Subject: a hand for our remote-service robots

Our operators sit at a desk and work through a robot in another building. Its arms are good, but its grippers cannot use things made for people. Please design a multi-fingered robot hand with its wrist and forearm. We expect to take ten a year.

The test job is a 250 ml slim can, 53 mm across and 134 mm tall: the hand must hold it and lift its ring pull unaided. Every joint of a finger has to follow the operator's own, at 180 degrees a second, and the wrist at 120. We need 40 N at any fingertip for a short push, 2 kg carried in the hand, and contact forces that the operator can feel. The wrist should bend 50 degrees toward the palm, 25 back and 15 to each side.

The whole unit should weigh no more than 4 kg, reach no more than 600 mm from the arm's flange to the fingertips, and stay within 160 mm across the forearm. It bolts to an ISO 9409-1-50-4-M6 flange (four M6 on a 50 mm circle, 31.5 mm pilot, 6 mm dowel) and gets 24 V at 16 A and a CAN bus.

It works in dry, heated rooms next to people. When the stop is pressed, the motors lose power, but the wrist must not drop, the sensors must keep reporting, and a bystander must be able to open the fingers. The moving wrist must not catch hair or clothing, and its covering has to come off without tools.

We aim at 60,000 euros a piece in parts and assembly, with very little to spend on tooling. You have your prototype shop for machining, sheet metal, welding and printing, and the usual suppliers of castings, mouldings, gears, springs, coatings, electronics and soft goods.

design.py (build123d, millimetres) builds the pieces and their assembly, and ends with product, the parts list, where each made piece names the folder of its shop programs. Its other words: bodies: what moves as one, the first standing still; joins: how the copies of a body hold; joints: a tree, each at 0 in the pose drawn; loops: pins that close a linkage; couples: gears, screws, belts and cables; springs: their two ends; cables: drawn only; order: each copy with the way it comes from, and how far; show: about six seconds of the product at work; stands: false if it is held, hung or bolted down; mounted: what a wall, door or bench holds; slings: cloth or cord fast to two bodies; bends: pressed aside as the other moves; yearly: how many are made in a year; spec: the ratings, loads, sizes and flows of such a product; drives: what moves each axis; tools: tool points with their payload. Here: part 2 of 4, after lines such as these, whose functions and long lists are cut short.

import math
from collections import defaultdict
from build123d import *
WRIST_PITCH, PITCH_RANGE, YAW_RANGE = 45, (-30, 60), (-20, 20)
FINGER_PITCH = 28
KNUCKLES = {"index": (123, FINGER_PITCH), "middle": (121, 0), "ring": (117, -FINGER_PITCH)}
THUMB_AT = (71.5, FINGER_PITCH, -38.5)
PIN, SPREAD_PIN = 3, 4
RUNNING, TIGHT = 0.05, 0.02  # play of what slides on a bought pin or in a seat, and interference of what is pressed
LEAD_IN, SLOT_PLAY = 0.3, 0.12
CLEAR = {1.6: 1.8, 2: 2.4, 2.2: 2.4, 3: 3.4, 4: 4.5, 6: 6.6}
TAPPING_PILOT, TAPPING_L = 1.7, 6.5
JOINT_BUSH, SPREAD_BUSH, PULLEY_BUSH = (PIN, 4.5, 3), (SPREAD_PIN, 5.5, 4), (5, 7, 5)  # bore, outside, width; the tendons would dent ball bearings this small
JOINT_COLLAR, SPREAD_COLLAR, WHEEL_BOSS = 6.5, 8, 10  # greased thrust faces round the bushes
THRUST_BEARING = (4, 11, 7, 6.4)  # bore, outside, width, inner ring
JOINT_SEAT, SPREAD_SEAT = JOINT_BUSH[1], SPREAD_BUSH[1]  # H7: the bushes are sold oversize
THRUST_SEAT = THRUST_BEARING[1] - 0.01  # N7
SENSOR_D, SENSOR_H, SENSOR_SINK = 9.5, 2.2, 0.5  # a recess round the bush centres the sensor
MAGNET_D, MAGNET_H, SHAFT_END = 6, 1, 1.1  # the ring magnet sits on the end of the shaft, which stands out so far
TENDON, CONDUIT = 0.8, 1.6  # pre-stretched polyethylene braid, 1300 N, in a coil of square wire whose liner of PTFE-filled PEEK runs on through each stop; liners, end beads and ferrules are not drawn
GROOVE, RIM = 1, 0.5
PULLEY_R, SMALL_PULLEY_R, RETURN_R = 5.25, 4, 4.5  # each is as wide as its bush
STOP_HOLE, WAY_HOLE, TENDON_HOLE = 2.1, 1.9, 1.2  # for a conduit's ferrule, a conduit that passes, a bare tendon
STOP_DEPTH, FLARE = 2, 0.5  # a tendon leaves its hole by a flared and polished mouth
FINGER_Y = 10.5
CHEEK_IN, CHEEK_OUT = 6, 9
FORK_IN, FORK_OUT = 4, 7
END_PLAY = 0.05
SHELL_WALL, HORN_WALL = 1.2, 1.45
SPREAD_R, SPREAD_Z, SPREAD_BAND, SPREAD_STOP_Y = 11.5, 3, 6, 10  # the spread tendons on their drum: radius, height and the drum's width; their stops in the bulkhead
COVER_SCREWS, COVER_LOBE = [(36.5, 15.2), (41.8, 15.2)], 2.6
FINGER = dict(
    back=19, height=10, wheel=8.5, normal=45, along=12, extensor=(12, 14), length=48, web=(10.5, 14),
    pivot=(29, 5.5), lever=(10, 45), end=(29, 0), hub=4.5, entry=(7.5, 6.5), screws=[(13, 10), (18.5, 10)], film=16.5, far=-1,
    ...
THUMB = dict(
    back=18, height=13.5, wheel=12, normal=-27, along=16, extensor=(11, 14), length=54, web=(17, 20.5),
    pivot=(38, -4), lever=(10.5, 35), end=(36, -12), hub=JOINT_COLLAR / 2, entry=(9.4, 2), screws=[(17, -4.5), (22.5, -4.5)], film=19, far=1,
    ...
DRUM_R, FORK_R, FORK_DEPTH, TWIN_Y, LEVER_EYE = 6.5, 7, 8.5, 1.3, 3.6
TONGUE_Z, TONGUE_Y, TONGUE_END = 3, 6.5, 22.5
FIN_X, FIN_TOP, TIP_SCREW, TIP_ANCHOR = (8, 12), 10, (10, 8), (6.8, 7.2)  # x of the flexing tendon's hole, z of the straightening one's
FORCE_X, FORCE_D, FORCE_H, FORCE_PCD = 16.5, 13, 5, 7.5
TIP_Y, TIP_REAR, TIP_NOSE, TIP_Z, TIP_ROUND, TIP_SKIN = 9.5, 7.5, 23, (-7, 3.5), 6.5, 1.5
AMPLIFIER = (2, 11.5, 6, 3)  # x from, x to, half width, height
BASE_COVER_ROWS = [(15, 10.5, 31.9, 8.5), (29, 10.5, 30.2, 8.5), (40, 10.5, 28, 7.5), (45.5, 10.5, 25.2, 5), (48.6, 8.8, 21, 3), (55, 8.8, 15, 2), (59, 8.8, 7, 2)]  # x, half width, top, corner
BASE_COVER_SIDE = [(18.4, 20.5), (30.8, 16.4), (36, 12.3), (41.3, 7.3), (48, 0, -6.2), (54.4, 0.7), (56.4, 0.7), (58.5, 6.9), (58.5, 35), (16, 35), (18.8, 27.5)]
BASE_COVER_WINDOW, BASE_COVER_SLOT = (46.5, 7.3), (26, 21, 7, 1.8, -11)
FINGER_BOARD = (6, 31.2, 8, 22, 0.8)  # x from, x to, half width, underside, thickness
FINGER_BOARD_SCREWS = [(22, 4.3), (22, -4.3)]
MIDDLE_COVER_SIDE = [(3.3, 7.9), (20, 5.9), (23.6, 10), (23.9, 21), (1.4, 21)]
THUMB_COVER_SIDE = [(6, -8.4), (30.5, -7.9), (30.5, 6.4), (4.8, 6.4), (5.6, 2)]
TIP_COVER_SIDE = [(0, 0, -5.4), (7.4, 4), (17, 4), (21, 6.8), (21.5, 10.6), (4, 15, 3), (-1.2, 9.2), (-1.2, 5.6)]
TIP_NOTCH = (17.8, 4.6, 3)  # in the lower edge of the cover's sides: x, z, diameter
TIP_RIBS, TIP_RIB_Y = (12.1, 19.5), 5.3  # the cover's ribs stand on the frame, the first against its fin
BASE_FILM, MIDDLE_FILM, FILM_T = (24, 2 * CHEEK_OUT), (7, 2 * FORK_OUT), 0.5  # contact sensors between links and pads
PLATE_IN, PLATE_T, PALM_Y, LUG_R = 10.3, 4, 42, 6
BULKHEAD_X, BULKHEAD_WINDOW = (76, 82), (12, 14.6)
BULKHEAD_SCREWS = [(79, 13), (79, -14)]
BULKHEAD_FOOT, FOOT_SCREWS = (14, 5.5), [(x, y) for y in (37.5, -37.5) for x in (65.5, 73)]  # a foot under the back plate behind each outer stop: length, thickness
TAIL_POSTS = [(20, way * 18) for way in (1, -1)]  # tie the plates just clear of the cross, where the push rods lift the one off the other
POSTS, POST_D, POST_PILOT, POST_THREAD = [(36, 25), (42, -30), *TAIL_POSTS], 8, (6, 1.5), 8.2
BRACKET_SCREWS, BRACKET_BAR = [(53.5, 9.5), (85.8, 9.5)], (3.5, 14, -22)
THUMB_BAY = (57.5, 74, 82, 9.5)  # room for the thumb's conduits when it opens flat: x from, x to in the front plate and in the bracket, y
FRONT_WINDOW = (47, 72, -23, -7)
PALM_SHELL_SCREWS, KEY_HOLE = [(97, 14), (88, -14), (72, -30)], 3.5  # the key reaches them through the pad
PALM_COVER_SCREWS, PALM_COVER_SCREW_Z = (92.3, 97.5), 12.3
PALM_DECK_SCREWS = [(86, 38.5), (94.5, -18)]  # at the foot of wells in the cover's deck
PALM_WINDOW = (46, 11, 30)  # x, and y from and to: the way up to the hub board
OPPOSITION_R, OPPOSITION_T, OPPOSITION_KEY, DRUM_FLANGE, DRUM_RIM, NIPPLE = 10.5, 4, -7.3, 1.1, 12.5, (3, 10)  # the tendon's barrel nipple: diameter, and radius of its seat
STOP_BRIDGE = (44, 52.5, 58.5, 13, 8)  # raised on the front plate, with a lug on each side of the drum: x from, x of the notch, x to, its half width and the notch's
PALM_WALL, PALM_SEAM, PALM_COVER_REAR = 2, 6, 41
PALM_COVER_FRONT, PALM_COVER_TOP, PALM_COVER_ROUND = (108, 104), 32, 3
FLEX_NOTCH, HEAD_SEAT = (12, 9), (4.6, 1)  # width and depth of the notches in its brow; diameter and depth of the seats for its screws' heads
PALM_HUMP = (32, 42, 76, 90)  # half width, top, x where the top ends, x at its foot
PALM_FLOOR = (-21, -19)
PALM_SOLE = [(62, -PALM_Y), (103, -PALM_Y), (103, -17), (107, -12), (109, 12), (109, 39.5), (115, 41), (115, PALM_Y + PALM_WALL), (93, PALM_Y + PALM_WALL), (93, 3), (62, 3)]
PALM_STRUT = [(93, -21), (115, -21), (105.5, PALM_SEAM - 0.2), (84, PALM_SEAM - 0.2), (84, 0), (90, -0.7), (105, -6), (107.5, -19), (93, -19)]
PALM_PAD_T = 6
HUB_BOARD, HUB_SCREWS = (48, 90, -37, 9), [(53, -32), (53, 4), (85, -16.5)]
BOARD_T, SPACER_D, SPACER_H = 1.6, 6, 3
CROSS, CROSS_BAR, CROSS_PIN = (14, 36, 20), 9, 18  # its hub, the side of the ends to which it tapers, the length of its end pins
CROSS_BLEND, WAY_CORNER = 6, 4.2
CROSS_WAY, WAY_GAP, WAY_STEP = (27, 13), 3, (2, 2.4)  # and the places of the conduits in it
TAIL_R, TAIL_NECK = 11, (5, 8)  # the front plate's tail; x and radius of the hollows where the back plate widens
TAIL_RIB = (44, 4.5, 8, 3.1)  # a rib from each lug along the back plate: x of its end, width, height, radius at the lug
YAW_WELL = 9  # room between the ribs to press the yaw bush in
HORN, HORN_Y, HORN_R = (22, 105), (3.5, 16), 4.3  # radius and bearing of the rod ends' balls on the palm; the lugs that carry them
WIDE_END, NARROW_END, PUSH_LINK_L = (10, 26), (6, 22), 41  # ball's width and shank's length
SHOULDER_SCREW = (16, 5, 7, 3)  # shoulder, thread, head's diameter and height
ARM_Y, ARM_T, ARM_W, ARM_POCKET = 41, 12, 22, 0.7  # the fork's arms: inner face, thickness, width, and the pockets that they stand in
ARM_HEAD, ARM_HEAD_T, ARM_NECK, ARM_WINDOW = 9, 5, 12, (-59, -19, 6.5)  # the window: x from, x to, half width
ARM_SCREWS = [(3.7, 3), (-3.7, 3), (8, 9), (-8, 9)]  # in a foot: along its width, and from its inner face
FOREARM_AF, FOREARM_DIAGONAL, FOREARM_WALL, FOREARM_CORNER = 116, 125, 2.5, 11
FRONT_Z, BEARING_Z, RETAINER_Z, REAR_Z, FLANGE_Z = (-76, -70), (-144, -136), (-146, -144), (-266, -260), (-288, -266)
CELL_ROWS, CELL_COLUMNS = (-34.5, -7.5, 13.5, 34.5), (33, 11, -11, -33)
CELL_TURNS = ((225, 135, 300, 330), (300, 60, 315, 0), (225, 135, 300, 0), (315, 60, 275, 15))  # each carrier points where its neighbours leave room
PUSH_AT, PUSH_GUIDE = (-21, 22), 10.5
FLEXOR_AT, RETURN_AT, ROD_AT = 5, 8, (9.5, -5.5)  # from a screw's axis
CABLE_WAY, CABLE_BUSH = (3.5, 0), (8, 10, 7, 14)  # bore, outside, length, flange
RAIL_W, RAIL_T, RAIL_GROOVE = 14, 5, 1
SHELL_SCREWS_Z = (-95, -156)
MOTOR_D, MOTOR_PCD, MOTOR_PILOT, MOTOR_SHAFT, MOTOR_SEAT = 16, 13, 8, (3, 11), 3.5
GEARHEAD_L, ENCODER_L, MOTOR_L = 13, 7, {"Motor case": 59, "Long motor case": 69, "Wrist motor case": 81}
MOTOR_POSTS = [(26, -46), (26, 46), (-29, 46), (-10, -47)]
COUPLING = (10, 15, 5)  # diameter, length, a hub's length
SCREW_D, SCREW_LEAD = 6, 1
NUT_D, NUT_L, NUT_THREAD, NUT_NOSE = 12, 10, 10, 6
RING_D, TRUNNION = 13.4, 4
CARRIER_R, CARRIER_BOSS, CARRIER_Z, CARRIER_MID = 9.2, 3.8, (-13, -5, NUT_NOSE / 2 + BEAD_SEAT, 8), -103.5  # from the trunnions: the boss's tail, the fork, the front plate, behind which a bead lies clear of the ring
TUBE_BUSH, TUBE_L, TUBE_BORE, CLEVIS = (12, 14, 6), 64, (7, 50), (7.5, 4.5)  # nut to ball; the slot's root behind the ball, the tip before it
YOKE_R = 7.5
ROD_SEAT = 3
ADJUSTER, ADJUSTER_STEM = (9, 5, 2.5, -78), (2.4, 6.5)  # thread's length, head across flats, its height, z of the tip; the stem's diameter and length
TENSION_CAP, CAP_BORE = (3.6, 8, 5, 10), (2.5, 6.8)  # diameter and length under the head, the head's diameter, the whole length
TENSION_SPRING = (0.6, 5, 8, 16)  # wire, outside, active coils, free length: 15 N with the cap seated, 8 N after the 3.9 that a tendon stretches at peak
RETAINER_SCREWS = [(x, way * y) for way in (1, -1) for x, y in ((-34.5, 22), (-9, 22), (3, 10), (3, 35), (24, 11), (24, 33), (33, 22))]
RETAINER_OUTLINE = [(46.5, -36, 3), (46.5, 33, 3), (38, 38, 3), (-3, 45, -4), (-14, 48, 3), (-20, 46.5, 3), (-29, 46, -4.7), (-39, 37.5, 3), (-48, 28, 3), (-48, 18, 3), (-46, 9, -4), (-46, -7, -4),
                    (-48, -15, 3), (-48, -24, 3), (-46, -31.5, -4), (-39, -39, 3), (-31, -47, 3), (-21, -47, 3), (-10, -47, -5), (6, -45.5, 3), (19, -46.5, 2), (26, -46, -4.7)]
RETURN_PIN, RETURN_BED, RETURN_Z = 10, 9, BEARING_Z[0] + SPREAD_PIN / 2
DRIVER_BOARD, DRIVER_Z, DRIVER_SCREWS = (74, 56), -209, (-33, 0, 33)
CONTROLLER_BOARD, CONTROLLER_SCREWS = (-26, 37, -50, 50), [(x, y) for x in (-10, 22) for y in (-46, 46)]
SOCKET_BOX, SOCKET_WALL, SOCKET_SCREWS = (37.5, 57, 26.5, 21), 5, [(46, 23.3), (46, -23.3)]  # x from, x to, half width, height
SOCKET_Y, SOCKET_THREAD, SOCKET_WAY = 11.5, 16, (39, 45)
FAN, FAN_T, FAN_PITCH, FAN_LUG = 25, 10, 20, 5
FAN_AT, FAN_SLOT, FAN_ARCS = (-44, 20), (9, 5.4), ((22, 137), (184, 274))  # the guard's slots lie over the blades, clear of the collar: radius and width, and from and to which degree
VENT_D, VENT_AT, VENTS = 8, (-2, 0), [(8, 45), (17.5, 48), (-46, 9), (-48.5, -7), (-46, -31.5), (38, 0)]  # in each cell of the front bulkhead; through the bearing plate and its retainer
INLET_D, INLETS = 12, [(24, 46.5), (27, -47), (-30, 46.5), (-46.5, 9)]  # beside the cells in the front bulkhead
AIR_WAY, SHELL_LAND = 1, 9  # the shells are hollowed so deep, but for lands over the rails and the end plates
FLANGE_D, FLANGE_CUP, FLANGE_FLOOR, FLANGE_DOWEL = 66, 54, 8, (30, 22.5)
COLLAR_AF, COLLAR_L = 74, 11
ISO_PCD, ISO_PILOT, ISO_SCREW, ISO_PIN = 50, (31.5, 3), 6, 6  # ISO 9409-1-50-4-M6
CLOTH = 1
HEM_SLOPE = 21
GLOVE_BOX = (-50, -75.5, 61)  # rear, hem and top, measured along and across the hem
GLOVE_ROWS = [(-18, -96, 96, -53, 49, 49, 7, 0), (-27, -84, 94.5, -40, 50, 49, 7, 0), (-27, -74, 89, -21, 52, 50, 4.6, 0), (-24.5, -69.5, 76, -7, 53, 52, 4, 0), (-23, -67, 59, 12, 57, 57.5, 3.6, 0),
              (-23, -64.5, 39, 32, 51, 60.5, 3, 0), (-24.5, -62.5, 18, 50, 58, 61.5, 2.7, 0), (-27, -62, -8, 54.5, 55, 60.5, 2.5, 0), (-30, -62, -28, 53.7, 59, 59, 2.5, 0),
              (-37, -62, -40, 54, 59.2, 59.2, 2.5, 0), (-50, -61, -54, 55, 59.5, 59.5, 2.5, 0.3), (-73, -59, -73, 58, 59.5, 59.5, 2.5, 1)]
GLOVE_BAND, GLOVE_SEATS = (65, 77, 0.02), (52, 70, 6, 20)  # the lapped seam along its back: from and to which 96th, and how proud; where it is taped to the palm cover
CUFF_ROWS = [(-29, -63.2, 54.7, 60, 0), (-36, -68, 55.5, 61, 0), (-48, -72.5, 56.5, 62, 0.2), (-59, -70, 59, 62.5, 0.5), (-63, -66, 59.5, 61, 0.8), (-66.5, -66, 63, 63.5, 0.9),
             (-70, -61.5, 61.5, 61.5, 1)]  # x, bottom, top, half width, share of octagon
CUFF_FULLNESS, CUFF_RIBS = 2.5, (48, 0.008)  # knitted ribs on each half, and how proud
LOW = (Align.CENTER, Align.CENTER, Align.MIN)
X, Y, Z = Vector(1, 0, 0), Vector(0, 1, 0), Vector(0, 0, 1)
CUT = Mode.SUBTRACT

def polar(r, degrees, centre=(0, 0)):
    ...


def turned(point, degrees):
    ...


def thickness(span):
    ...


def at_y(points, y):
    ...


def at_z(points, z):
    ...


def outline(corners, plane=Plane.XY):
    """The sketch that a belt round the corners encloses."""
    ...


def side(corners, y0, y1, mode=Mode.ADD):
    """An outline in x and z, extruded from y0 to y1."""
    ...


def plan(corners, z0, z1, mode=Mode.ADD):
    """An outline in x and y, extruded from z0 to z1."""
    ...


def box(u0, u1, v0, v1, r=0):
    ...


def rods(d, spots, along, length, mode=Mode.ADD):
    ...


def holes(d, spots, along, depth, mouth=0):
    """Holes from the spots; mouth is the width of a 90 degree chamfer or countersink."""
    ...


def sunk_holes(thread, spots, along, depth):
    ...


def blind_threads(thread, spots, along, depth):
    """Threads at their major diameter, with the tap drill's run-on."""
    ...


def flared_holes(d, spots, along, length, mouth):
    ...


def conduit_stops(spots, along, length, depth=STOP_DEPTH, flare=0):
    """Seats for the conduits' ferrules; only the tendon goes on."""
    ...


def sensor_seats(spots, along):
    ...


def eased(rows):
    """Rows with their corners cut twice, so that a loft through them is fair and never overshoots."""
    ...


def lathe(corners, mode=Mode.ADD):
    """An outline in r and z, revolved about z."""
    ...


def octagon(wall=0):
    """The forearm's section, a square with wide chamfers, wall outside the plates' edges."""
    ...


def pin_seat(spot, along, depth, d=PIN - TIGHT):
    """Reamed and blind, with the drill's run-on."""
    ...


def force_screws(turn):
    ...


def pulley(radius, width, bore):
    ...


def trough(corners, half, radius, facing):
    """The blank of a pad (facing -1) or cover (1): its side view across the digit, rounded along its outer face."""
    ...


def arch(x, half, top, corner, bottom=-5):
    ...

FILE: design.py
def screw_seats(kind, spots, inner, outer, seat):
    """Bosses between a cover's far wall and its link, with holes for the screws whose heads bear at seat."""
    far = kind["far"]
    rods(4.6, at_y(spots, far * inner), far * Y, outer - inner - 0.2)
    holes(CLEAR[1.6], at_y(spots, far * outer), -far * Y, outer - inner)
    if seat < outer:
        holes(3.5, at_y(spots, far * outer), -far * Y, outer - seat)


def make_base_cover():
    rows = BASE_COVER_ROWS
    slopes = [math.hypot(1, (b[2] - a[2]) / (b[0] - a[0])) for a, b in zip(rows[:1] + rows, rows[1:] + rows[-1:])]
    slot_x, slot_z, slot_l, slot_w, slot_slope = BASE_COVER_SLOT
    board_top = sum(FINGER_BOARD[3:])
    with BuildPart() as hollow:
        loft([arch(x, half - (SHELL_WALL if half == FINGER_Y else HORN_WALL), top - SHELL_WALL * steep, max(corner - SHELL_WALL, 0.8), -6) for (x, half, top, corner), steep in zip(rows, slopes)], ruled=True)
        holes(4.4, at_z(FINGER_BOARD_SCREWS, board_top), Z, 10)  # leaves the bosses for the board
        for way in (1, -1):  # and the ribs that rest on the link's cheeks
            plan(box(COVER_SCREWS[0][0] - 2, COVER_SCREWS[1][0] + 2, *sorted((way * (CHEEK_IN + 0.5), way * FINGER_Y))), COVER_SCREWS[0][1] + COVER_LOBE, 35, CUT)
    with BuildPart() as cover:
        loft([arch(*row) for row in rows], ruled=True)
        add(hollow.part, mode=CUT)
        side(BASE_COVER_SIDE, -12, 12, Mode.INTERSECT)
        plan(box(BASE_COVER_WINDOW[0], 70, -BASE_COVER_WINDOW[1], BASE_COVER_WINDOW[1], 1.5), 0, 35, CUT)
        side([(*polar(way * (slot_l - slot_w) / 2, slot_slope, (slot_x, slot_z)), slot_w / 2) for way in (1, -1)], -12, 12, CUT)
        screw_seats(FINGER, COVER_SCREWS, CHEEK_OUT, FINGER_Y, FINGER_Y)
        holes(TAPPING_PILOT, at_z(FINGER_BOARD_SCREWS, board_top), Z, TAPPING_L - 0.2)
    return cover.part


def middle_cover(kind, corners, radius):
    top = max(z for _, z in corners)
    with BuildPart() as cover:
        add(trough(corners, FINGER_Y, radius, 1))
        extrude(arch(-5, FINGER_Y - SHELL_WALL, top - SHELL_WALL, radius - SHELL_WALL, -15), amount=45, dir=X, mode=CUT)
        screw_seats(kind, kind["screws"], FORK_OUT, FINGER_Y, FINGER_Y - SHELL_WALL)
    return cover.part


def make_middle_cover():
    return middle_cover(FINGER, MIDDLE_COVER_SIDE, 2.5)


def make_thumb_cover():
    return middle_cover(THUMB, THUMB_COVER_SIDE, 4.5)


def tip_cover(kind):
    front, crown = TIP_COVER_SIDE[4:6]
    with BuildPart() as cover:
        side(TIP_COVER_SIDE, -TIP_Y, TIP_Y)
        fillet([edge for edge in cover.edges() if abs(edge.center().Y) > TIP_Y - 0.1 and edge.center().Z > front[1]], 1.1)
        side([(-5, 0), (25, 0), (25, front[1] - 3), (*crown[:2], crown[2] - 1.4), (1.5, 13.5), (-5, 13.5)], SHELL_WALL - TIP_Y, TIP_Y - SHELL_WALL, CUT)
        holes(TIP_NOTCH[2], at_y([TIP_NOTCH], -TIP_Y), Y, 2 * TIP_Y)
        for x in TIP_RIBS:
            for way in (1, -1):
                plan(box(x, x + SHELL_WALL, *sorted((way * TIP_RIB_Y, way * (TIP_Y - 1)))), DRUM_R - TENDON / 2, FIN_TOP + 0.2)
        screw_seats(kind, [TIP_SCREW], TONGUE_Y, TIP_Y, TIP_Y - 1)
    return cover.part


def make_tip_cover():
    return tip_cover(FINGER)


def make_thumb_tip_cover():
    return tip_cover(THUMB)


def circuit_board(corners, thick, screws, hole):
    with BuildPart() as board:
        plan(corners, 0, thick)
        holes(hole, at_z(screws, 0), Z, thick)
    return board.part


def make_finger_board():
    x0, x1, half, _, thick = FINGER_BOARD
    return circuit_board(box(x0, x1, -half, half), thick, FINGER_BOARD_SCREWS, 2.4)


# ---------------------------------------------------------------- Palm and wrist

SPREAD_AXES = [(x - FINGER["back"], y) for x, y in KNUCKLES.values()]
OPPOSITION_Z = THUMB_AT[2] + THUMB["back"]
OPPOSITION_X = THUMB_AT[0] - THUMB["height"] - OPPOSITION_T / 2
PLATE_OUT, PLATE_GAP = PLATE_IN + PLATE_T, PLATE_IN - FINGER["height"]
BRACKET_X = (THUMB_AT[0] - THUMB["height"] - OPPOSITION_T - PLATE_GAP, THUMB_AT[0] + THUMB["height"] + PLATE_GAP)
BALL_Y = HORN_Y[1] + WIDE_END[0] / 2
NIPPLE_AT = sum(THUMB["ranges"][0]) / 2  # under the drum at mid-range, so that both strands keep their wrap


def palm_plate(tail, thumb_side):
    """The outline of both palm plates: a tail at the wrist, and a lug for each finger."""
    index, middle, ring = ((*axis, LUG_R) for axis in SPREAD_AXES)
    return [*tail, (44, 4 - PALM_Y, 4), (97, 2 - PALM_Y, 2), ring, (101, -14, -4), middle, (105, 14, -4), index, (99, PALM_Y - 2, 2), *thumb_side]


def make_palm_back_plate():
    (x, y0, y1), (horn_x, horn_z), (inner, outer) = PALM_WINDOW, polar(*HORN), HORN_Y
    ball, seat = horn_z - PLATE_IN, SHOULDER_SCREW[0] - WIDE_END[0]
    (neck, hollow), (rib_end, rib_w, rib_h, blend) = TAIL_NECK, TAIL_RIB
    tail = [(neck, outer + hollow, -hollow), (horn_x - HORN_R, outer), (horn_x - HORN_R, -outer), (neck, -outer - hollow, -hollow)]
    root, flank = horn_x + HORN_R, inner + rib_w
    with BuildPart() as plate:
        plan(palm_plate(tail, [(40, PALM_Y - 4, 4)]), 0, PLATE_T)
        with BuildSketch(Plane.XY.offset(PLATE_T)):
            add(outline([(horn_x, inner), (rib_end, inner), (rib_end, flank), (root + blend, flank + blend, -blend), (root, outer)]))
            mirror(about=Plane.XZ)
        extrude(amount=rib_h)
        plan([(x + 1.5, y0 + 3.5, 3.5), (x + 1.5, y1 - 3.5, 3.5)], 0, PLATE_T, CUT)
        plan(box(58, 73, -30, 8, 4), 0, PLATE_T, CUT)
        flared_holes(SPREAD_SEAT, at_z([(0, 0), *SPREAD_AXES], 0), Z, PLATE_T, LEAD_IN)
        sunk_holes(3, at_z(POSTS + BULKHEAD_SCREWS + FOOT_SCREWS, PLATE_T), -Z, PLATE_T)
        holes(POST_PILOT[0], at_z(POSTS, 0), Z, POST_PILOT[1])
        holes(3, at_z(HUB_SCREWS, 0), Z, PLATE_T)
        holes(2, at_z(PALM_DECK_SCREWS, 0), Z, PLATE_T)
        for way in (1, -1):
            blind_threads(2, [(x, way * PALM_Y, PALM_COVER_SCREW_Z - PLATE_IN) for x in PALM_COVER_SCREWS], -way * Y, 5.5)
            plan(box(horn_x - HORN_R, horn_x + HORN_R, *sorted((way * inner, way * outer))), PLATE_T, round(ball + HORN_R))
            holes(SPREAD_PIN, [(horn_x, way * outer, ball)], -way * Y, seat, LEAD_IN)
            holes(3, [(horn_x, way * outer, ball)], -way * Y, outer)
        holes(YAW_WELL, [(0, 0, PLATE_T)], Z, ball + HORN_R)
    return plate.part


def make_palm_front_plate():
    x0, x1, _, bay = THUMB_BAY
    thumb_side = [(89, PALM_Y - 2, 2), (83.5, 21, -3.5), (x1 + 2, 15.5, 2), (x1 - 3.5, bay + 3.5, -3.5), (x0 + 3.5, bay + 3.5, -3.5), (55.5, 20, -3.5), (48, 28, 3), (36, 26, 5)]
    (rear, notch, front, half, gap), y = STOP_BRIDGE, THUMB_AT[1]
    with BuildPart() as plate:
        plan(palm_plate([(*TAIL_POSTS[0], LUG_R), (0, 0, TAIL_R)], thumb_side), 0, PLATE_T)
        plan(box(*FRONT_WINDOW, 4), 0, PLATE_T, CUT)
        plan(box(rear, front, y - half, y + half, 1), PLATE_T, 2 * PLATE_T)
        plan(box(notch, front + 5, y - gap, y + gap, 2.1), PLATE_T, 2 * PLATE_T, CUT)
        conduit_stops([(OPPOSITION_X, y + way * OPPOSITION_R, 2 * PLATE_T) for way in (1, -1)], -Z, PLATE_T, flare=FLARE)
        holes(SPREAD_SEAT, at_z([(0, 0), *SPREAD_AXES], PLATE_T), -Z, PLATE_T, LEAD_IN)
        sensor_seats(at_z([(0, 0), *SPREAD_AXES], 0), Z)
        sunk_holes(3, at_z(POSTS + BULKHEAD_SCREWS, 0), Z, PLATE_T)
        holes(POST_PILOT[0], at_z(POSTS, PLATE_T), -Z, POST_PILOT[1])
        sunk_holes(3, at_z(BRACKET_SCREWS, PLATE_T), -Z, PLATE_T)
        holes(3, at_z(PALM_SHELL_SCREWS, 0), Z, PLATE_T)
    return plate.part


def make_palm_bulkhead():
    """Parts the plates and stops the conduits of the spread tendons; x runs across the palm and z along it."""
    thick, (wide, high) = thickness(BULKHEAD_X), BULKHEAD_WINDOW
    edge, (foot_l, foot_t) = PALM_Y - 0.3, BULKHEAD_FOOT
    index = [(FINGER_PITCH - wide / 2, -3), (FINGER_PITCH - wide / 2 + 2.6, high / 2 - 2.6, -2.6), (FINGER_PITCH + wide / 2 - 2.6, high / 2 - 2.6, -2.6), (FINGER_PITCH + wide / 2, -3)]
    with BuildPart() as wall:
        plan([(-edge, -PLATE_IN), (17, -PLATE_IN), *index, (edge, -3), (edge, PLATE_IN), (-edge, PLATE_IN)], 0, thick)
        for y in (0, -FINGER_PITCH):
            plan(box(y - wide / 2, y + wide / 2, -high / 2, high / 2, 2.6), 0, thick, CUT)
        for way in (1, -1):
            plan(box(*sorted((way * (FINGER_PITCH + wide / 2), way * edge)), PLATE_IN - foot_t, PLATE_IN), -foot_l, 0)
        holes(3, [(y, PLATE_IN, x - BULKHEAD_X[0]) for x, y in FOOT_SCREWS], -Y, foot_t)
        conduit_stops([(y + way * SPREAD_STOP_Y, SPREAD_Z, 0) for _, y in KNUCKLES.values() for way in (1, -1)], Z, thick, flare=FLARE)
        for way in (1, -1):
            blind_threads(3, [(y, way * PLATE_IN, thick / 2) for _, y in BULKHEAD_SCREWS], -way * Y, 7)
    return wall.part


def make_palm_post():
    pilot, high = POST_PILOT[0] / 2 - 0.015, PLATE_IN + POST_PILOT[1] - 0.3
    end = [(POST_D / 2, PLATE_IN), (pilot, PLATE_IN), (pilot, high - LEAD_IN), (pilot - LEAD_IN, high), (0, high)]
    with BuildPart() as post:
        lathe(end + [(r, -z) for r, z in reversed(end)])
        for way in (1, -1):
            blind_threads(3, [(0, 0, way * high)], -way * Z, POST_THREAD)
    return post.part


def make_thumb_bracket():
    """Both bush seats of the opposition shaft in one piece, in the palm's coordinates."""
    rear, front = BRACKET_X
    y0, y1, low = BRACKET_BAR
    section = [(y0, -PLATE_OUT), (y0, low), (THUMB_AT[1], OPPOSITION_Z, -PLATE_OUT - OPPOSITION_Z)]
    with BuildPart() as bracket:
        extrude(outline(section, Plane.YZ.offset(rear - PLATE_T)), amount=front - rear + 2 * PLATE_T, dir=X)
        plan(box(rear, front, y1, 45), -35, 0, CUT)
        plan(box(THUMB_BAY[0], *THUMB_BAY[2:], 45, 4.2), -35, 0, CUT)
        sensor_seats([(rear - PLATE_T, THUMB_AT[1], OPPOSITION_Z)], X)
        for x, way in ((rear - PLATE_T + SENSOR_SINK, 1), (front + PLATE_T, -1)):
            holes(SPREAD_SEAT, [(x, THUMB_AT[1], OPPOSITION_Z)], way * X, PLATE_T, LEAD_IN)
        holes(3, at_z(BRACKET_SCREWS, -PLATE_OUT), -Z, 12)
    return bracket.part


def palm_cover_form(inset):
    """The back of the hand, or the room inside it."""
    half, top, rear, r = PALM_Y + PALM_WALL - inset, PALM_COVER_TOP - inset, PALM_COVER_REAR - inset, PALM_COVER_ROUND + 1 - inset
    long, short = (x - inset for x in PALM_COVER_FRONT)
    hump_half, hump_top, hump_end, hump_foot = PALM_HUMP
    with BuildPart() as form:
        plan([(rear, -half), (short - r, r - half, r), (short + 4 + inset, -20, -4 - inset), (long - r, -9, r), (long - r, half - r, r), (rear, half)], PALM_SEAM - inset, top)
        fillet([edge for edge in form.edges().group_by(Axis.Z)[-1] if edge.center().X > rear + 1], PALM_COVER_ROUND - inset)
        loft([outline([(rear, -y), (x - r - 2, r + 2 - y, r + 2), (x - r - 2, y - r - 2, r + 2), (rear, y)], Plane.XY.offset(z))
              for x, y, z in ((hump_foot - inset, hump_half + 3 - inset, top), (hump_end - inset / 2, hump_half - 3 - inset, hump_top - inset))], ruled=True)
    return form.part


def glove_seat(way):
    """Rises from the cover to the inside of the glove, and carries a patch of hook-and-loop tape."""
    x0, x1, y0, y1 = GLOVE_SEATS
    with BuildPart() as seat:
        plan(box(x0, x1, *sorted((way * y0, way * y1)), 3), PALM_HUMP[1] - 1, 60)
        add(Rot(0, -HEM_SLOPE - WRIST_PITCH, 0) * cloth_form(glove_sections(way)), mode=Mode.INTERSECT)
    return seat.part


def make_palm_cover():
    outer = PALM_Y + PALM_WALL
    with BuildPart() as cover:
        add(palm_cover_form(0))
        add(palm_cover_form(PALM_WALL), mode=CUT)
        plan(box(99.5, 115, -PALM_Y, PALM_Y), 0, PLATE_OUT + 0.5, CUT)  # the lugs and tendons come out under the front
        for x, y in KNUCKLES.values():
            plan(box(98, 115, y - FLEX_NOTCH[0] / 2, y + FLEX_NOTCH[0] / 2, 2), PALM_COVER_TOP - FLEX_NOTCH[1], PALM_COVER_TOP + 1, CUT)
        rods(7.4, at_z(PALM_DECK_SCREWS, PLATE_OUT), Z, PALM_COVER_TOP - PLATE_OUT - 1)
        holes(HEAD_SEAT[0], at_z(PALM_DECK_SCREWS, PLATE_OUT + PALM_WALL), Z, PALM_COVER_TOP)
        holes(CLEAR[2], at_z(PALM_DECK_SCREWS, PLATE_OUT), Z, PALM_WALL)
        for way in (1, -1):
            spots = [(x, way * outer, PALM_COVER_SCREW_Z) for x in PALM_COVER_SCREWS]
            holes(CLEAR[2], spots, -way * Y, PALM_WALL)
            holes(HEAD_SEAT[0], spots, -way * Y, HEAD_SEAT[1])
            add(glove_seat(way))
    return cover.part


def make_palm_shell():
    low, high = PALM_FLOOR
    with BuildPart() as shell:
        plan(PALM_SOLE, low, high)
        side(PALM_STRUT, PALM_Y, PALM_Y + PALM_WALL)
        chamfer(max(shell.edges().group_by(Axis.Y)[-1], key=lambda edge: edge.length), PALM_WALL / 2.5)  # the strut's front edge
        side([(62, low), (103, low), (100, PALM_SEAM - 0.2), (PALM_COVER_REAR, PALM_SEAM - 0.2), (PALM_COVER_REAR, -PLATE_OUT)], -PALM_Y - PALM_WALL, -PALM_Y)
        rods(8.5, at_z(PALM_SHELL_SCREWS, high), Z, -PLATE_OUT - high)
        sunk_holes(3, at_z(PALM_SHELL_SCREWS, low), Z, 10)
    return shell.part


def make_palm_pad():
    top = PALM_FLOOR[0]
    with BuildPart() as pad:
        plan(PALM_SOLE, top - PALM_PAD_T, top)
        side([(93, top - PALM_PAD_T + 2.5), (95.5, top - PALM_PAD_T), (107, top - PALM_PAD_T), (115, top - 2.5), (115, top), (93, top)], 3, 50, Mode.INTERSECT)
        add(trough([(62, top - 2.5), (70, top - PALM_PAD_T), (97, top - PALM_PAD_T), (103, top - 2.5), (103, top), (62, top)], 22.5, 2, -1).moved(Pos(0, -19.5, 0)))
        holes(KEY_HOLE, at_z(PALM_SHELL_SCREWS, top), -Z, PALM_PAD_T)
    return pad.part


def make_hub_board():
    return circuit_board(box(*HUB_BOARD), BOARD_T, HUB_SCREWS, 3.2)


def make_wrist_cross():
    """A beam that tapers from the hub to both pins without a step."""
    (wide, high), top, end = CROSS_WAY, PLATE_IN - END_PLAY, ARM_Y - END_PLAY
    (x, y, z), tip, seat = (size / 2 for size in CROSS), CROSS_BAR / 2, CROSS_PIN - ARM_HEAD_T - SHAFT_END - END_PLAY

    def tapered(half):
        return [(way * u, way * v, r) for way in (1, -1) for u, v, r in ((y, CROSS_BLEND - half, CROSS_BLEND), (end, -tip, 0), (end, tip, 0), (y, half - CROSS_BLEND, CROSS_BLEND))]

    with BuildPart() as cross:
        extrude(outline(tapered(z), Plane.YZ), amount=x, both=True)
        plan([(-v, u, r) for u, v, r in tapered(x)], -z, z, Mode.INTERSECT)
        rods(SPREAD_COLLAR, [(0, 0, top)], -Z, 2 * top)
        extrude(outline(box(-wide / 2, wide / 2, -high / 2, high / 2, WAY_CORNER), Plane.YZ), amount=x, both=True, mode=CUT)
        holes(SPREAD_PIN - TIGHT, [(0, 0, top)], -Z, 2 * top, LEAD_IN)
        for way in (1, -1):
            pin_seat((0, way * end, 0), -way * Y, seat, SPREAD_PIN - TIGHT)
    return cross.part


def make_wrist_bearing_arm():
    """An arm of the wrist's fork: x along the forearm, z outward from the cross. Its depth and two rows of screws take the hand's side loads."""
    foot, half, (rear, front, window) = FRONT_Z[1] - ARM_POCKET, ARM_W / 2, ARM_WINDOW
    with BuildPart() as arm:
        plan([(0, 0, ARM_HEAD), (front, half), (foot, half), (foot, -half), (front, -half)], 0, ARM_T)
        plan(box(rear, front, -window, window, 5.5), 0, ARM_T, CUT)
        side(box(-ARM_NECK, 2 * ARM_NECK, ARM_HEAD_T, 2 * ARM_T, 4.2), -half, half, CUT)
        sensor_seats([(0, 0, ARM_HEAD_T)], -Z)
        holes(MAGNET_D + 1.5, [(0, 0, SPREAD_BUSH[2])], Z, ARM_HEAD_T)
        holes(SPREAD_SEAT, [(0, 0, SPREAD_BUSH[2])], -Z, SPREAD_BUSH[2], LEAD_IN)
        blind_threads(3, [(foot, *spot) for spot in ARM_SCREWS], X, 7.5)
    return arm.part

def make_push_tube():
    """Screwed on a ball nut, whose shoulder is at z = 0; its fork holds a rod end."""
    r, (root, tip), gap = TUBE_BUSH[0] / 2, CLEVIS, NARROW_END[0] / 2 + END_PLAY
    with BuildPart() as tube:
        lathe([(0, 0), (r - LEAD_IN, 0), (r, LEAD_IN), (r, TUBE_L + tip - 0.5), (r - 0.5, TUBE_L + tip), (0, TUBE_L + tip)])
        holes(NUT_THREAD, [(0, 0, 0)], Z, NUT_NOSE + 1.5)
        holes(NUT_THREAD - 1, [(0, 0, 0)], Z, NUT_NOSE + 4.5)
        holes(TUBE_BORE[0], [(0, 0, 0)], Z, TUBE_BORE[1])
        plan(box(-r, r, -gap, gap), TUBE_L - root, TUBE_L + tip, CUT)
        holes(SPREAD_PIN - TIGHT, [(0, r, TUBE_L)], -Y, 2 * r)
    return tube.part


def make_push_yoke():
    """Pressed on a push tube; its two bushes run on guide rods, so that the nut gets no side load and can't turn."""
    eyes = [(0, way * PUSH_GUIDE) for way in (1, -1)]
    with BuildPart() as yoke:
        plan([(way * x, way * y, r) for way in (1, -1) for x, y, r in ((0, 0, YOKE_R), (6, 7.6, -2.1), (0, PUSH_GUIDE, CARRIER_BOSS), (-6, 7.6, -2.1))], 0, NUT_NOSE)
        rods(2 * CARRIER_BOSS, at_z(eyes, 0), -Z, NUT_L)
        holes(TUBE_BUSH[0] - 2 * TIGHT, [(0, 0, NUT_NOSE)], -Z, NUT_NOSE, LEAD_IN)
        holes(SPREAD_SEAT, at_z(eyes, -NUT_L), Z, NUT_L + NUT_NOSE, LEAD_IN)
    return yoke.part


# ---------------------------------------------------------------- Forearm

CELLS = [(x, y, turn) for y, turns in zip(CELL_COLUMNS, CELL_TURNS) for x, turn in zip(CELL_ROWS, turns)]  # one for each tendon drive
PUSHERS = [(PUSH_AT[0], way * PUSH_AT[1]) for way in (1, -1)]
SCREW_AXES = [cell[:2] for cell in CELLS] + PUSHERS
STRANDS = [(FLEXOR_AT, 0), (RETURN_AT + 2 * RETURN_R, 0)]  # the tendon that runs straight from the carrier, and the one that comes back from the pulley
MOTOR_Z = (BEARING_Z[0] - 2 * PLATE_IN - MOTOR_SEAT, BEARING_Z[0] - 2 * PLATE_IN)  # on posts like the palm's
CAP_Z = ADJUSTER[3] + ADJUSTER[0] + ADJUSTER[2]  # on the adjusters' heads
MOTOR_SCREWS = [polar(MOTOR_PCD / 2, 90), polar(MOTOR_PCD / 2, 270)]
RAIL_SEAT, RAIL_PLATES = FOREARM_AF / 2 - RAIL_T + RAIL_GROOVE, (FRONT_Z, BEARING_Z, REAR_Z)
GUIDE_ROD_L = FRONT_Z[0] - BEARING_Z[1] + 2 * ROD_SEAT  # the rods stand on the floors of their seats, as struts against the tendons
FANS = [(FAN_AT[0], way * FAN_AT[1]) for way in (1, -1)]
FAN_SCREWS = [(x + way * FAN_PITCH / 2, y + math.copysign(FAN_PITCH / 2, y)) for x, y in FANS for way in (1, -1)]
FEET = [(x, way * (ARM_Y + out)) for way in (1, -1) for x, out in ARM_SCREWS]
COLLAR_SCREWS = [Vector(*polar(1, 45 + 90 * k)) for k in range(4)]


def in_cells(points):
    return [(x + u, y + v) for x, y, turn in CELLS for u, v in (turned(point, turn) for point in points)]


def round_each(centres, points):
    return [(x + u, y + v) for x, y in centres for u, v in points]


GUIDE_RODS = in_cells([ROD_AT]) + round_each(PUSHERS, [(0, PUSH_GUIDE), (0, -PUSH_GUIDE)])


def bulkhead(span, wall=0):
    """A plate of the forearm with seats for the four rails."""
    thick = thickness(span)
    with BuildPart() as plate:
        plan(octagon(wall), 0, thick)
        with BuildSketch():
            with PolarLocations(RAIL_SEAT + 5, 4):
                RectangleRounded(10, RAIL_W + 3.5, 1.6)
        extrude(amount=thick, mode=CUT)
        for k in range(4):
            blind_threads(3, at_z([polar(RAIL_SEAT, 90 * k)], thick / 2), at_z([polar(-1, 90 * k)], 0)[0], 6.8)
    return plate.part


def make_front_bulkhead():
    thick = thickness(FRONT_Z)
    with BuildPart() as plate:
        add(bulkhead(FRONT_Z))
        holes(CABLE_BUSH[1], at_z([CABLE_WAY], thick), -Z, thick, LEAD_IN)
        holes(TUBE_BUSH[1], at_z(PUSHERS, thick), -Z, thick, LEAD_IN)
        holes(VENT_D, at_z(in_cells([VENT_AT]), 0), Z, thick)
        holes(INLET_D, at_z(INLETS, 0), Z, thick)
        holes(SPREAD_PIN + RUNNING, at_z(GUIDE_RODS, 0), Z, ROD_SEAT, 0.6)
        holes(3, at_z(in_cells(STRANDS), 0), Z, thick)
        holes(CLEAR[3], at_z(FEET, 0), Z, thick)
        for way in (1, -1):  # the arms are screwed down against the pockets' inner walls, which set the fork's width
            plan(box(-ARM_W / 2 - 1.7, ARM_W / 2 + 1.7, *sorted((way * ARM_Y, way * (FOREARM_AF / 2 + 2))), 1.6), thick - ARM_POCKET, thick, CUT)
    return plate.part


def return_places():
    return [Location((*spot, 0), (0, 0, cell[2])) for spot, cell in zip(in_cells([(RETURN_AT + RETURN_R, 0)]), CELLS)]


def pulley_slots():
    with BuildSketch() as slots:
        with Locations(*return_places()):
            RectangleRounded(2 * (RETURN_R + RIM) + 0.8, SPREAD_BUSH[2] + 0.4, 1.05)
    return slots.sketch


def make_bearing_plate():
    thick, r, half = thickness(BEARING_Z), SPREAD_PIN / 2, RETURN_BED / 2
    with BuildPart() as groove:  # round, so that a pulley's pin beds in it; the tendon pulls it home
        Cylinder(r, 2 * half, rotation=(90, 0, 0))
        with Locations((0, half, 0), (0, -half, 0)):
            Sphere(r, rotation=(90, 0, 0))
        plan([(0, half, r), (0, -half, r)], -r, 0)
    with BuildPart() as plate:
        add(bulkhead(BEARING_Z, -1.5))
        holes(CABLE_BUSH[1], at_z([CABLE_WAY], 0), Z, thick, LEAD_IN)
        holes(VENT_D, at_z(VENTS, 0), Z, thick)
        holes(THRUST_SEAT, at_z(SCREW_AXES, 0), Z, THRUST_BEARING[2], LEAD_IN)
        holes(8.5, at_z(SCREW_AXES, 0), Z, thick)
        holes(SPREAD_PIN - TIGHT, at_z(GUIDE_RODS, thick), -Z, ROD_SEAT, LEAD_IN)
        holes(3, at_z(RETAINER_SCREWS, 0), Z, thick)
        holes(POST_PILOT[0], at_z(MOTOR_POSTS, 0), Z, POST_PILOT[1])
        holes(CLEAR[3], at_z(MOTOR_POSTS, 0), Z, thick)
        extrude(pulley_slots(), amount=thick, mode=CUT)
        with Locations(*(place * Pos(0, 0, r) for place in return_places())):
            add(groove.part, mode=CUT)
    return plate.part


def make_retainer_plate():
    thick = thickness(RETAINER_Z)
    with BuildPart() as plate:
        plan(RETAINER_OUTLINE, 0, thick)
        holes(CABLE_BUSH[1], at_z([CABLE_WAY], 0), Z, thick)
        holes(9, at_z(SCREW_AXES, 0), Z, thick)
        holes(VENT_D, at_z(VENTS[-1:], 0), Z, thick)  # its outline passes inside the other vents
        holes(CLEAR[3], at_z(RETAINER_SCREWS, 0), Z, thick)
        extrude(pulley_slots(), amount=thick, mode=CUT)
    return plate.part


def make_motor_plate():
    """With its motors and their coupling hubs it is one module, which draws off its four posts."""
    (left, *_, right), edge = CELL_ROWS, CELL_COLUMNS[0]
    first, second, third, fourth = ((*post, 4.5) for post in MOTOR_POSTS)
    with BuildPart() as plate:
        plan([first, (right, -edge, 9.5), (right, edge, 9.5), second, third, (left, edge, 9.5), (left, -edge, 9.5), fourth], 0, MOTOR_SEAT)
        holes(CABLE_BUSH[1], at_z([CABLE_WAY], 0), Z, MOTOR_SEAT, LEAD_IN)
        holes(12, [(x, y, 0) for x in (3, 24) for y in (-22, 22)] + [(24, 0, 0), (PUSH_AT[0], 0, 0)], Z, MOTOR_SEAT)  # the air passes between the motors
        holes(MOTOR_PILOT, at_z(SCREW_AXES, 0), Z, MOTOR_SEAT, LEAD_IN)
        holes(CLEAR[2], at_z(round_each(SCREW_AXES, MOTOR_SCREWS), 0), Z, MOTOR_SEAT)
        holes(POST_PILOT[0], at_z(MOTOR_POSTS, MOTOR_SEAT), -Z, POST_PILOT[1])
        holes(CLEAR[3], at_z(MOTOR_POSTS, 0), Z, MOTOR_SEAT)
    return plate.part


def make_rear_plate():
    thick = thickness(REAR_Z)
    with BuildPart() as plate:
        add(bulkhead(REAR_Z))
        with BuildSketch():
            RegularPolygon(COLLAR_AF / 2, 8, major_radius=False, rotation=22.5)
        extrude(amount=-COLLAR_L)
        holes(FLANGE_D, [(0, 0, -COLLAR_L)], Z, COLLAR_L, 0.8)
        holes(FLANGE_CUP, [(0, 0, 0)], Z, thick)
        for way in COLLAR_SCREWS:
            sunk_holes(4, [way * (COLLAR_AF / 2) - Z * (COLLAR_L / 2)], -way, 6)
        holes(PIN + RUNNING, at_z([polar(*FLANGE_DOWEL)], 0), Z, thick, LEAD_IN)
        with BuildSketch():
            for start, end in FAN_ARCS:
                with BuildLine(mode=Mode.PRIVATE):
                    middle = CenterArc(FAN_AT, FAN_SLOT[0], start, end - start)
                SlotArc(middle, FAN_SLOT[1])
            mirror(about=Plane.XZ)
            with Locations(*((sum(SOCKET_WAY) / 2, way * SOCKET_Y) for way in (1, -1))):
                SlotOverall(13, thickness(SOCKET_WAY), rotation=90)
        extrude(amount=thick, mode=CUT)
        holes(2, at_z(FAN_SCREWS, 0), Z, thick)
        sunk_holes(3, at_z(SOCKET_SCREWS, thick), -Z, thick)
        holes(3, at_z(CONTROLLER_SCREWS, 0), Z, thick)
    return plate.part


def make_arm_flange():
    """Bolted to the arm first, to ISO 9409-1-50-4-M6. The rear plate's collar slips over it, and four screws go in from the sides."""
    high, bolts = thickness(FLANGE_Z), [polar(ISO_PCD / 2, 90 * k) for k in range(4)]
    with BuildPart() as flange:
        Cylinder((FLANGE_D - RUNNING) / 2, high, align=LOW)
        rods(ISO_PILOT[0] - 0.02, [(0, 0, 0)], -Z, ISO_PILOT[1])
        holes(FLANGE_CUP, [(0, 0, FLANGE_FLOOR)], Z, high)
        holes(25, [(0, 0, -ISO_PILOT[1])], Z, high)
        holes(CLEAR[ISO_SCREW], at_z(bolts, 0), Z, high)
        holes(11, at_z(bolts, FLANGE_FLOOR), Z, high)
        pin_seat((*polar(ISO_PCD / 2, 45), 0), Z, 5, ISO_PIN)
        pin_seat((*polar(*FLANGE_DOWEL), high), -Z, 6)
        for way in COLLAR_SCREWS:
            holes(4, [way * (FLANGE_D / 2) + Z * (high - COLLAR_L / 2)], -way, 8)
    return flange.part


def make_socket_box():
    """Behind the rear plate, beside the flange: the plugs go in from the side, clear of the arm's wrist."""
    x0, x1, half, high = SOCKET_BOX
    with BuildPart() as case:
        plan(box(x0, x1, -half, half, 1), -high, 0)
        plan(box(SOCKET_WAY[0], x1 - SOCKET_WALL, -20, 20, 3.1), 1.5 - high, 0, CUT)
        holes(SOCKET_THREAD, [(x1, way * SOCKET_Y, -high / 2) for way in (1, -1)], -X, SOCKET_WALL + 3)
        blind_threads(3, at_z(SOCKET_SCREWS, 0), -Z, 6)
    return case.part


def make_rail():
    """x along the forearm, z outward from the face that carries the driver board."""
    with BuildPart() as rail:
        plan(box(REAR_Z[0], FRONT_Z[1], -RAIL_W / 2, RAIL_W / 2), 0, RAIL_T)
        for z0, z1 in RAIL_PLATES:
            side(box(z0 - SLOT_PLAY, z1 + SLOT_PLAY, 0, RAIL_GROOVE), -RAIL_W, RAIL_W, CUT)
        sunk_holes(3, [(sum(span) / 2, 0, RAIL_T) for span in RAIL_PLATES], -Z, RAIL_T)
        holes(3, [(x, 0, 0) for x in (*SHELL_SCREWS_Z, *(DRIVER_Z + x for x in DRIVER_SCREWS))], Z, RAIL_T)
    return rail.part


def make_nut_ring():
    """Screwed on a ball nut. Its trunnions rock and slide in the carrier's fork, so that the nut is loaded along its axis only."""
    with BuildPart() as ring:
        Cylinder(RING_D / 2, NUT_NOSE)
        Box(TRUNNION + 1, RING_D, NUT_NOSE)
        Cylinder((TRUNNION - RUNNING) / 2, 2 * CARRIER_R - 0.6, rotation=(90, 0, 0))
        Hole(NUT_THREAD / 2)
    return ring.part


def make_nut_carrier():
    """Holds both tendons by their beads. Two bushes in its boss lead their moment into the guide rod."""
    tail, low, high, top = CARRIER_Z
    room, mouth = RING_D / 2 + 0.15, -TRUNNION / 2 - 0.5
    with BuildPart() as carrier:
        plan([(0, 0, CARRIER_R), (5.5, -10, -2.1), (*ROD_AT, CARRIER_BOSS)], low, top)
        plan(box(-10, mouth, -10, 10), low, top, CUT)
        rods(2 * CARRIER_BOSS, at_z([ROD_AT], tail), Z, low - tail)
        for r, to in ((room, high), (SCREW_D / 2 + 0.5, top)):
            plan([(-10, -r), (0, 0, r), (-10, r)], low, to, CUT)
        plan(box(-10, TRUNNION / 2 + 2.3, -room, room, 2.1), low, high, CUT)
        side([(-10, -TRUNNION / 2), (0.5, 0, TRUNNION / 2), (-10, TRUNNION / 2)], -10, 10, CUT)
        flared_holes(SPREAD_SEAT, at_z([ROD_AT], tail), Z, top - tail, LEAD_IN)
        holes(TENDON_HOLE, [(FLEXOR_AT, 0, top), (RETURN_AT, 0, top)], -Z, top - low)
    return carrier.part


def make_return_pulley():
    return pulley(RETURN_R, SPREAD_BUSH[2], SPREAD_SEAT)


def make_adjuster():
    """A hollow M3 screw under each conduit. A slotted socket key screws it out, by up to 4, until both caps of the pair seat and a quarter turn more: a preload of 20 N."""
    (thread, head, high, _), (stem, length) = ADJUSTER, ADJUSTER_STEM
    top = thread + high + length
    with BuildPart() as screw:
        lathe([(0, 0), (1.2, 0), (1.5, LEAD_IN), (1.5, thread), (stem / 2, thread), (stem / 2, top - LEAD_IN), (stem / 2 - LEAD_IN / 2, top), (0, top)])
        with BuildSketch(Plane.XY.offset(thread)):
            RegularPolygon(head / 2, 6, major_radius=False)
        extrude(amount=high)
        holes(TENDON_HOLE, [(0, 0, 0)], Z, top)
    return screw.part


def make_tension_cap():
    """A conduit stands in it, and it slides on the adjuster's stem. The tendon that pulls seats it; on the idle one the spring lifts it and takes up the slack."""
    (body, under, head, length), (bore, depth) = TENSION_CAP, CAP_BORE
    with BuildPart() as cap:
        lathe([(0, 0), (body / 2, 0), (body / 2, under), (head / 2, under), (head / 2, length), (0, length)])
        holes(bore, [(0, 0, 0)], Z, depth)
        conduit_stops([(0, 0, length)], -Z, length)
    return cap.part


def make_tensioner_spring():
    wire, outside, *_ = TENSION_SPRING
    return sleeve(outside - 2 * wire, outside, TENSION_CAP[1])


def make_driver_board():
    long, wide = DRIVER_BOARD
    return circuit_board(box(-long / 2, long / 2, -wide / 2, wide / 2), BOARD_T, [(x, 0) for x in DRIVER_SCREWS], 3.2)


def make_controller_board():
    return circuit_board(box(*CONTROLLER_BOARD), BOARD_T, CONTROLLER_SCREWS, 3.2)


def forearm_half(wall, seam=0):
    """Half the octagon of the forearm, wall outside the plates' edges."""
    with BuildPart() as form:
        plan(octagon(wall), REAR_Z[0], FRONT_Z[1])
        split(bisect_by=Plane.ZX.offset(seam))
    return form.part


def make_forearm_shell():
    with BuildPart() as air_ways:  # round the bearing plate's rim
        plan(octagon(AIR_WAY), REAR_Z[0] + SHELL_LAND, FRONT_Z[1] - SHELL_LAND)
        with PolarLocations(FOREARM_AF / 2, 4):
            Box(2 * SHELL_LAND, 2 * SHELL_LAND, -2 * REAR_Z[0], mode=CUT)
    with BuildPart() as shell:
        add(forearm_half(FOREARM_WALL, 0.15))
        add(forearm_half(0), mode=CUT)
        add(air_ways.part, mode=CUT)
        sunk_holes(3, [(0, FOREARM_AF / 2 + FOREARM_WALL, z) for z in SHELL_SCREWS_Z], -Y, FOREARM_WALL)
    return shell.part


# ---------------------------------------------------------------- Cloth, in halves that are stretched over a form and sewn; its creases are not drawn


def make_sleeve():
    with BuildPart() as cloth:
        add(forearm_half(FOREARM_WALL + CLOTH))
        add(forearm_half(FOREARM_WALL), mode=CUT)
    return cloth.part


def half_section(inner, outer, half, fullness, facets, relief):
    """Points on half an oval from the inner to the outer point, bulging to y = half; facets blends it into an octagon, and relief says how proud each point stands."""
    a, b = Vector(inner[0], 0, inner[1]), Vector(outer[0], 0, outer[1])
    points, near, last = [], (1, FOREARM_AF / FOREARM_DIAGONAL), len(relief) - 1
    for k, proud in enumerate(relief):
        angle = k * math.pi / last
        c, s = math.cos(angle), math.sin(angle)
        oval = (abs(c) ** fullness + abs(s) ** fullness) ** (-1 / fullness)
        eight = sum(abs(near[i % 2] * math.cos(angle - i * math.pi / 4)) ** 40 for i in range(4)) ** (-1 / 40)
        r = oval + facets * (eight - oval) + proud
        points.append((a + b) / 2 - (b - a) * (r * c / 2) + Y * (half * r * s * (0 < k < last)))
    return points


def cuff_sections(way):
    ribs = [0, *[CUFF_RIBS[1], 0] * CUFF_RIBS[0]]
    return [half_section((x, low), (x, high), way * half, CUFF_FULLNESS, facets, ribs) for x, low, high, half, facets in eased(CUFF_ROWS)]


def glove_sections(way):
    """In the hem's coordinates, so that hem and wrist opening are plain trims."""
    band = [GLOVE_BAND[2] * (GLOVE_BAND[0] <= k <= GLOVE_BAND[1]) for k in range(97)]
    return [half_section(turned((x0, z0), -HEM_SLOPE), turned((x1, z1), -HEM_SLOPE), near if way > 0 else -far, fullness, facets, [proud * min(1, max(0, 1 + x1 / 20)) for proud in band])
            for x0, z0, x1, z1, near, far, fullness, facets in eased(GLOVE_ROWS)]


def lining(sections, depth=CLOTH):
    """The sections that lie depth under the cloth's face; the first and the last stay in their planes."""
    inside = []
    for i, row in enumerate(sections):
        square = (row[-1] - row[0]).cross(Y)
        out = Y * math.copysign(1, row[16].Y)
        across = [out, *(b - a for a, b in zip(row, row[2:])), -out]
        along = [b - a for a, b in zip(sections[i - 1], sections[i + 1])] if 0 < i < len(sections) - 1 else [square] * len(row)
        inside.append([point + u.cross(v).normalized() * (depth * out.Y) for point, u, v in zip(row, across, along)])
    return inside


def curve(points):
    return Edge.make_spline(points, parameters=list(range(len(points))))


def cloth_form(sections, depth=CLOTH):
    return Solid.make_loft([Wire([curve(row), Edge.make_line(row[-1], row[0])]) for row in lining(sections, depth)])


def cloth_shell(sections):
    return Solid.make_loft([Wire([curve(face), Edge.make_line(face[-1], back[-1]), curve(back[::-1]), Edge.make_line(back[0], face[0])]) for face, back in zip(sections, lining(sections))])


def cuff(way):
    with BuildPart() as cloth:
        add(cloth_shell(cuff_sections(way)))
    return cloth.part


def glove(way):
    rear, hem, top = GLOVE_BOX
    with BuildPart() as cloth:
        add(cloth_shell(glove_sections(way)))
        side(box(rear, 100, hem, top), -70, 70, Mode.INTERSECT)
    return cloth.part


def make_near_cuff():
    return cuff(1)


def make_far_cuff():
    return cuff(-1)


def make_near_glove():
    return glove(1)


def make_far_glove():
    return glove(-1)


# ---------------------------------------------------------------- Bought parts


def screw(d, length, head, high, style):
    """Origin under the head, or on a countersunk head's face; the shank points to -z."""
    tip = [(0, -length), (0.38 * d, -length), (d / 2, 0.12 * d - length)]
    tops = {"cap": [(d / 2, 0), (head / 2, 0), (head / 2, 0.9 * high), (0.46 * head, high), (0, high)],
            "pan": [(d / 2, 0), (head / 2, 0), (head / 2, 0.45 * high), (0.31 * head, high), (0, high)],
            "button": [(d / 2, 0), (head / 2, 0), (head / 2, 0.15 * high), (0.44 * head, 0.45 * high), (0.2 * head, high), (0, high)],
            "sunk": [(d / 2, (d - head) / 2), (head / 2, 0), (0, 0)]}
    with BuildPart() as part:
        lathe(tip + tops[style])
        with BuildSketch(Plane.XY.offset(high)):
            if style == "pan":
                Rectangle(0.5 * head, 0.12 * head)
                Rectangle(0.12 * head, 0.5 * head)
            else:
                RegularPolygon(0.38 * d, 6, major_radius=False)
        extrude(amount=-0.45 * d, mode=CUT)
    return part.part


def tapping_screw(head, high, style):
    with BuildPart() as part:
        add(screw(2.2, 3, head, high, style))
        lathe([(0, -TAPPING_L), (0.2, -TAPPING_L), (1.1, 1.76 - TAPPING_L), (1.1, -2), (0, -2)])
    return part.part


def make_shoulder_screw():
    shoulder, thread, head, high = SHOULDER_SCREW
    with BuildPart() as part:
        add(screw(3, shoulder + thread, head, high, "cap"))
        rods(SPREAD_PIN - 0.02, [(0, 0, 0)], -Z, shoulder)
    return part.part


def dowel(d, length, lead=0.1):
    end = lead * d
    with BuildPart() as pin:
        lathe([(0, 0), (d / 2 - end, 0), (d / 2, end), (d / 2, length - end), (d / 2 - end, length), (0, length)])
    return pin.part


def sleeve(bore, outside, length):
    with BuildPart() as ring:
        lathe(box(bore / 2, outside / 2, 0, length))
    return ring.part


def wrapped_bush(size):
    """As it sits when it is pressed in."""
    bore, outside, width = size
    with BuildPart() as bush:
        lathe([(bore / 2 + 0.015, 0), (outside / 2 - 0.18, 0), (outside / 2, 0.5), (outside / 2, width - 0.5), (outside / 2 - 0.18, width), (bore / 2 + 0.015, width)])
    return bush.part


def inner_ring(size):
    return sleeve(size[0], size[3], size[2])


def outer_ring(size):
    _, outside, width, inner = size
    with BuildPart() as ring:
        add(sleeve(1.07 * inner, outside, width))
        chamfer(ring.edges().filter_by(GeomType.CIRCLE).group_by(SortBy.RADIUS)[-1], 0.15)
    return ring.part


def thin_nut(d, across, high):
    with BuildPart() as nut:
        with BuildSketch():
            RegularPolygon(across / 2, 6, major_radius=False)
            Circle(d / 2, mode=CUT)
        extrude(amount=high)
    return nut.part


def make_angle_sensor():
    """z = 0 on the face that it is let into."""
    with BuildPart() as sensor:
        rods(SENSOR_D, [(0, 0, SENSOR_H)], -Z, SENSOR_H + SENSOR_SINK)
        holes(7, [(0, 0, SHAFT_END + 0.2)], -Z, SENSOR_H)
        holes(6.4, [(0, 0, SENSOR_H)], -Z, 0.3)
    return sensor.part


def contact_film(size):
    with BuildPart() as film:
        Box(*size, FILM_T, align=(Align.CENTER, Align.CENTER, Align.MAX))
    return film.part


def make_force_sensor():
    with BuildPart() as sensor:
        rods(FORCE_D, [(FORCE_X, 0, TONGUE_Z)], -Z, FORCE_H)
        holes(2, at_z(force_screws(0), TONGUE_Z), -Z, 3.5)
        holes(2, at_z(force_screws(60), TONGUE_Z - FORCE_H), Z, 3)
    return sensor.part


def make_tip_amplifier():
    x0, x1, half, high = AMPLIFIER
    with BuildPart() as module:
        plan(box(x0, x1, -half, half, 0.5), FIN_TOP, FIN_TOP + 1.6)
        plan(box(x0, x0 + 4, 1 - half, half - 1), FIN_TOP, FIN_TOP + high)  # its socket
    return module.part


def make_cable_tie():
    """Round the thumb's near back strip and the wires on it; x along the strip."""
    with BuildPart() as tie:
        extrude(outline(box(-12.2, -5.3, -4, 4, 1.2), Plane.YZ), amount=1.25, both=True)
        extrude(outline(box(-11.5, -CHEEK_IN, -3.3, 3.3, 0.3), Plane.YZ), amount=1.25, both=True, mode=CUT)
        plan(box(-2, 2, -13, -9.6), -6.4, -3.4)
    return tie.part


def motor_case(name):
    length = MOTOR_L[name]
    with BuildPart() as case:
        lathe([(0, -length), (MOTOR_D / 2, -length), (MOTOR_D / 2, 0), (MOTOR_PILOT / 2 - 0.01, 0), (MOTOR_PILOT / 2 - 0.01, 1.5), (0, 1.5)])
        for z in (-GEARHEAD_L, ENCODER_L - length):
            lathe(box(MOTOR_D / 2 - 0.3, MOTOR_D, z - 0.3, z + 0.3), CUT)
        holes(MOTOR_SHAFT[0] + 0.04, [(0, 0, -4)], Z, 6)
        holes(2, at_z(MOTOR_SCREWS, 0), -Z, 3.5)
    return case.part


def make_motor_shaft():
    r, length = MOTOR_SHAFT[0] / 2, MOTOR_SHAFT[1]
    with BuildPart() as shaft:
        lathe([(0, -4), (r, -4), (r, length - LEAD_IN), (r - LEAD_IN, length), (0, length)])
    return shaft.part


def make_coupling_hub():
    """The motor's half of a plug-in jaw coupling; its pointed jaws find their way into the spider."""
    d, _, hub = COUPLING
    with BuildPart() as half:
        side([(-1.5, hub), (1.5, hub), (1.5, hub + 3.3), (0, hub + 4.5), (-1.5, hub + 3.3)], -4.5, 4.5)
        plan(box(-2, 2, -2, 2), hub, 2 * hub, CUT)
        add(sleeve(MOTOR_SHAFT[0], d, hub))
    return half.part


def make_coupling():
    """The screw's half, with the spider."""
    d, length, hub = COUPLING
    with BuildPart() as half:
        lathe(box(MOTOR_SHAFT[0] / 2, d / 2, hub + 0.5, length))
        plan(box(-1.5, 1.5, -d, d), hub, length - hub, CUT)
        holes(4, [(0, 0, hub)], Z, length - 2 * hub)
    return half.part


COUPLING_Z = MOTOR_Z[0] + MOTOR_SHAFT[1] - COUPLING[2]
SCREW_STEPS = (COUPLING_Z + COUPLING[1] - COUPLING[2], COUPLING_Z + COUPLING[1], BEARING_Z[0] + THRUST_BEARING[2], FRONT_Z[0] - 1)  # z of its end, journal, shoulder and free tip
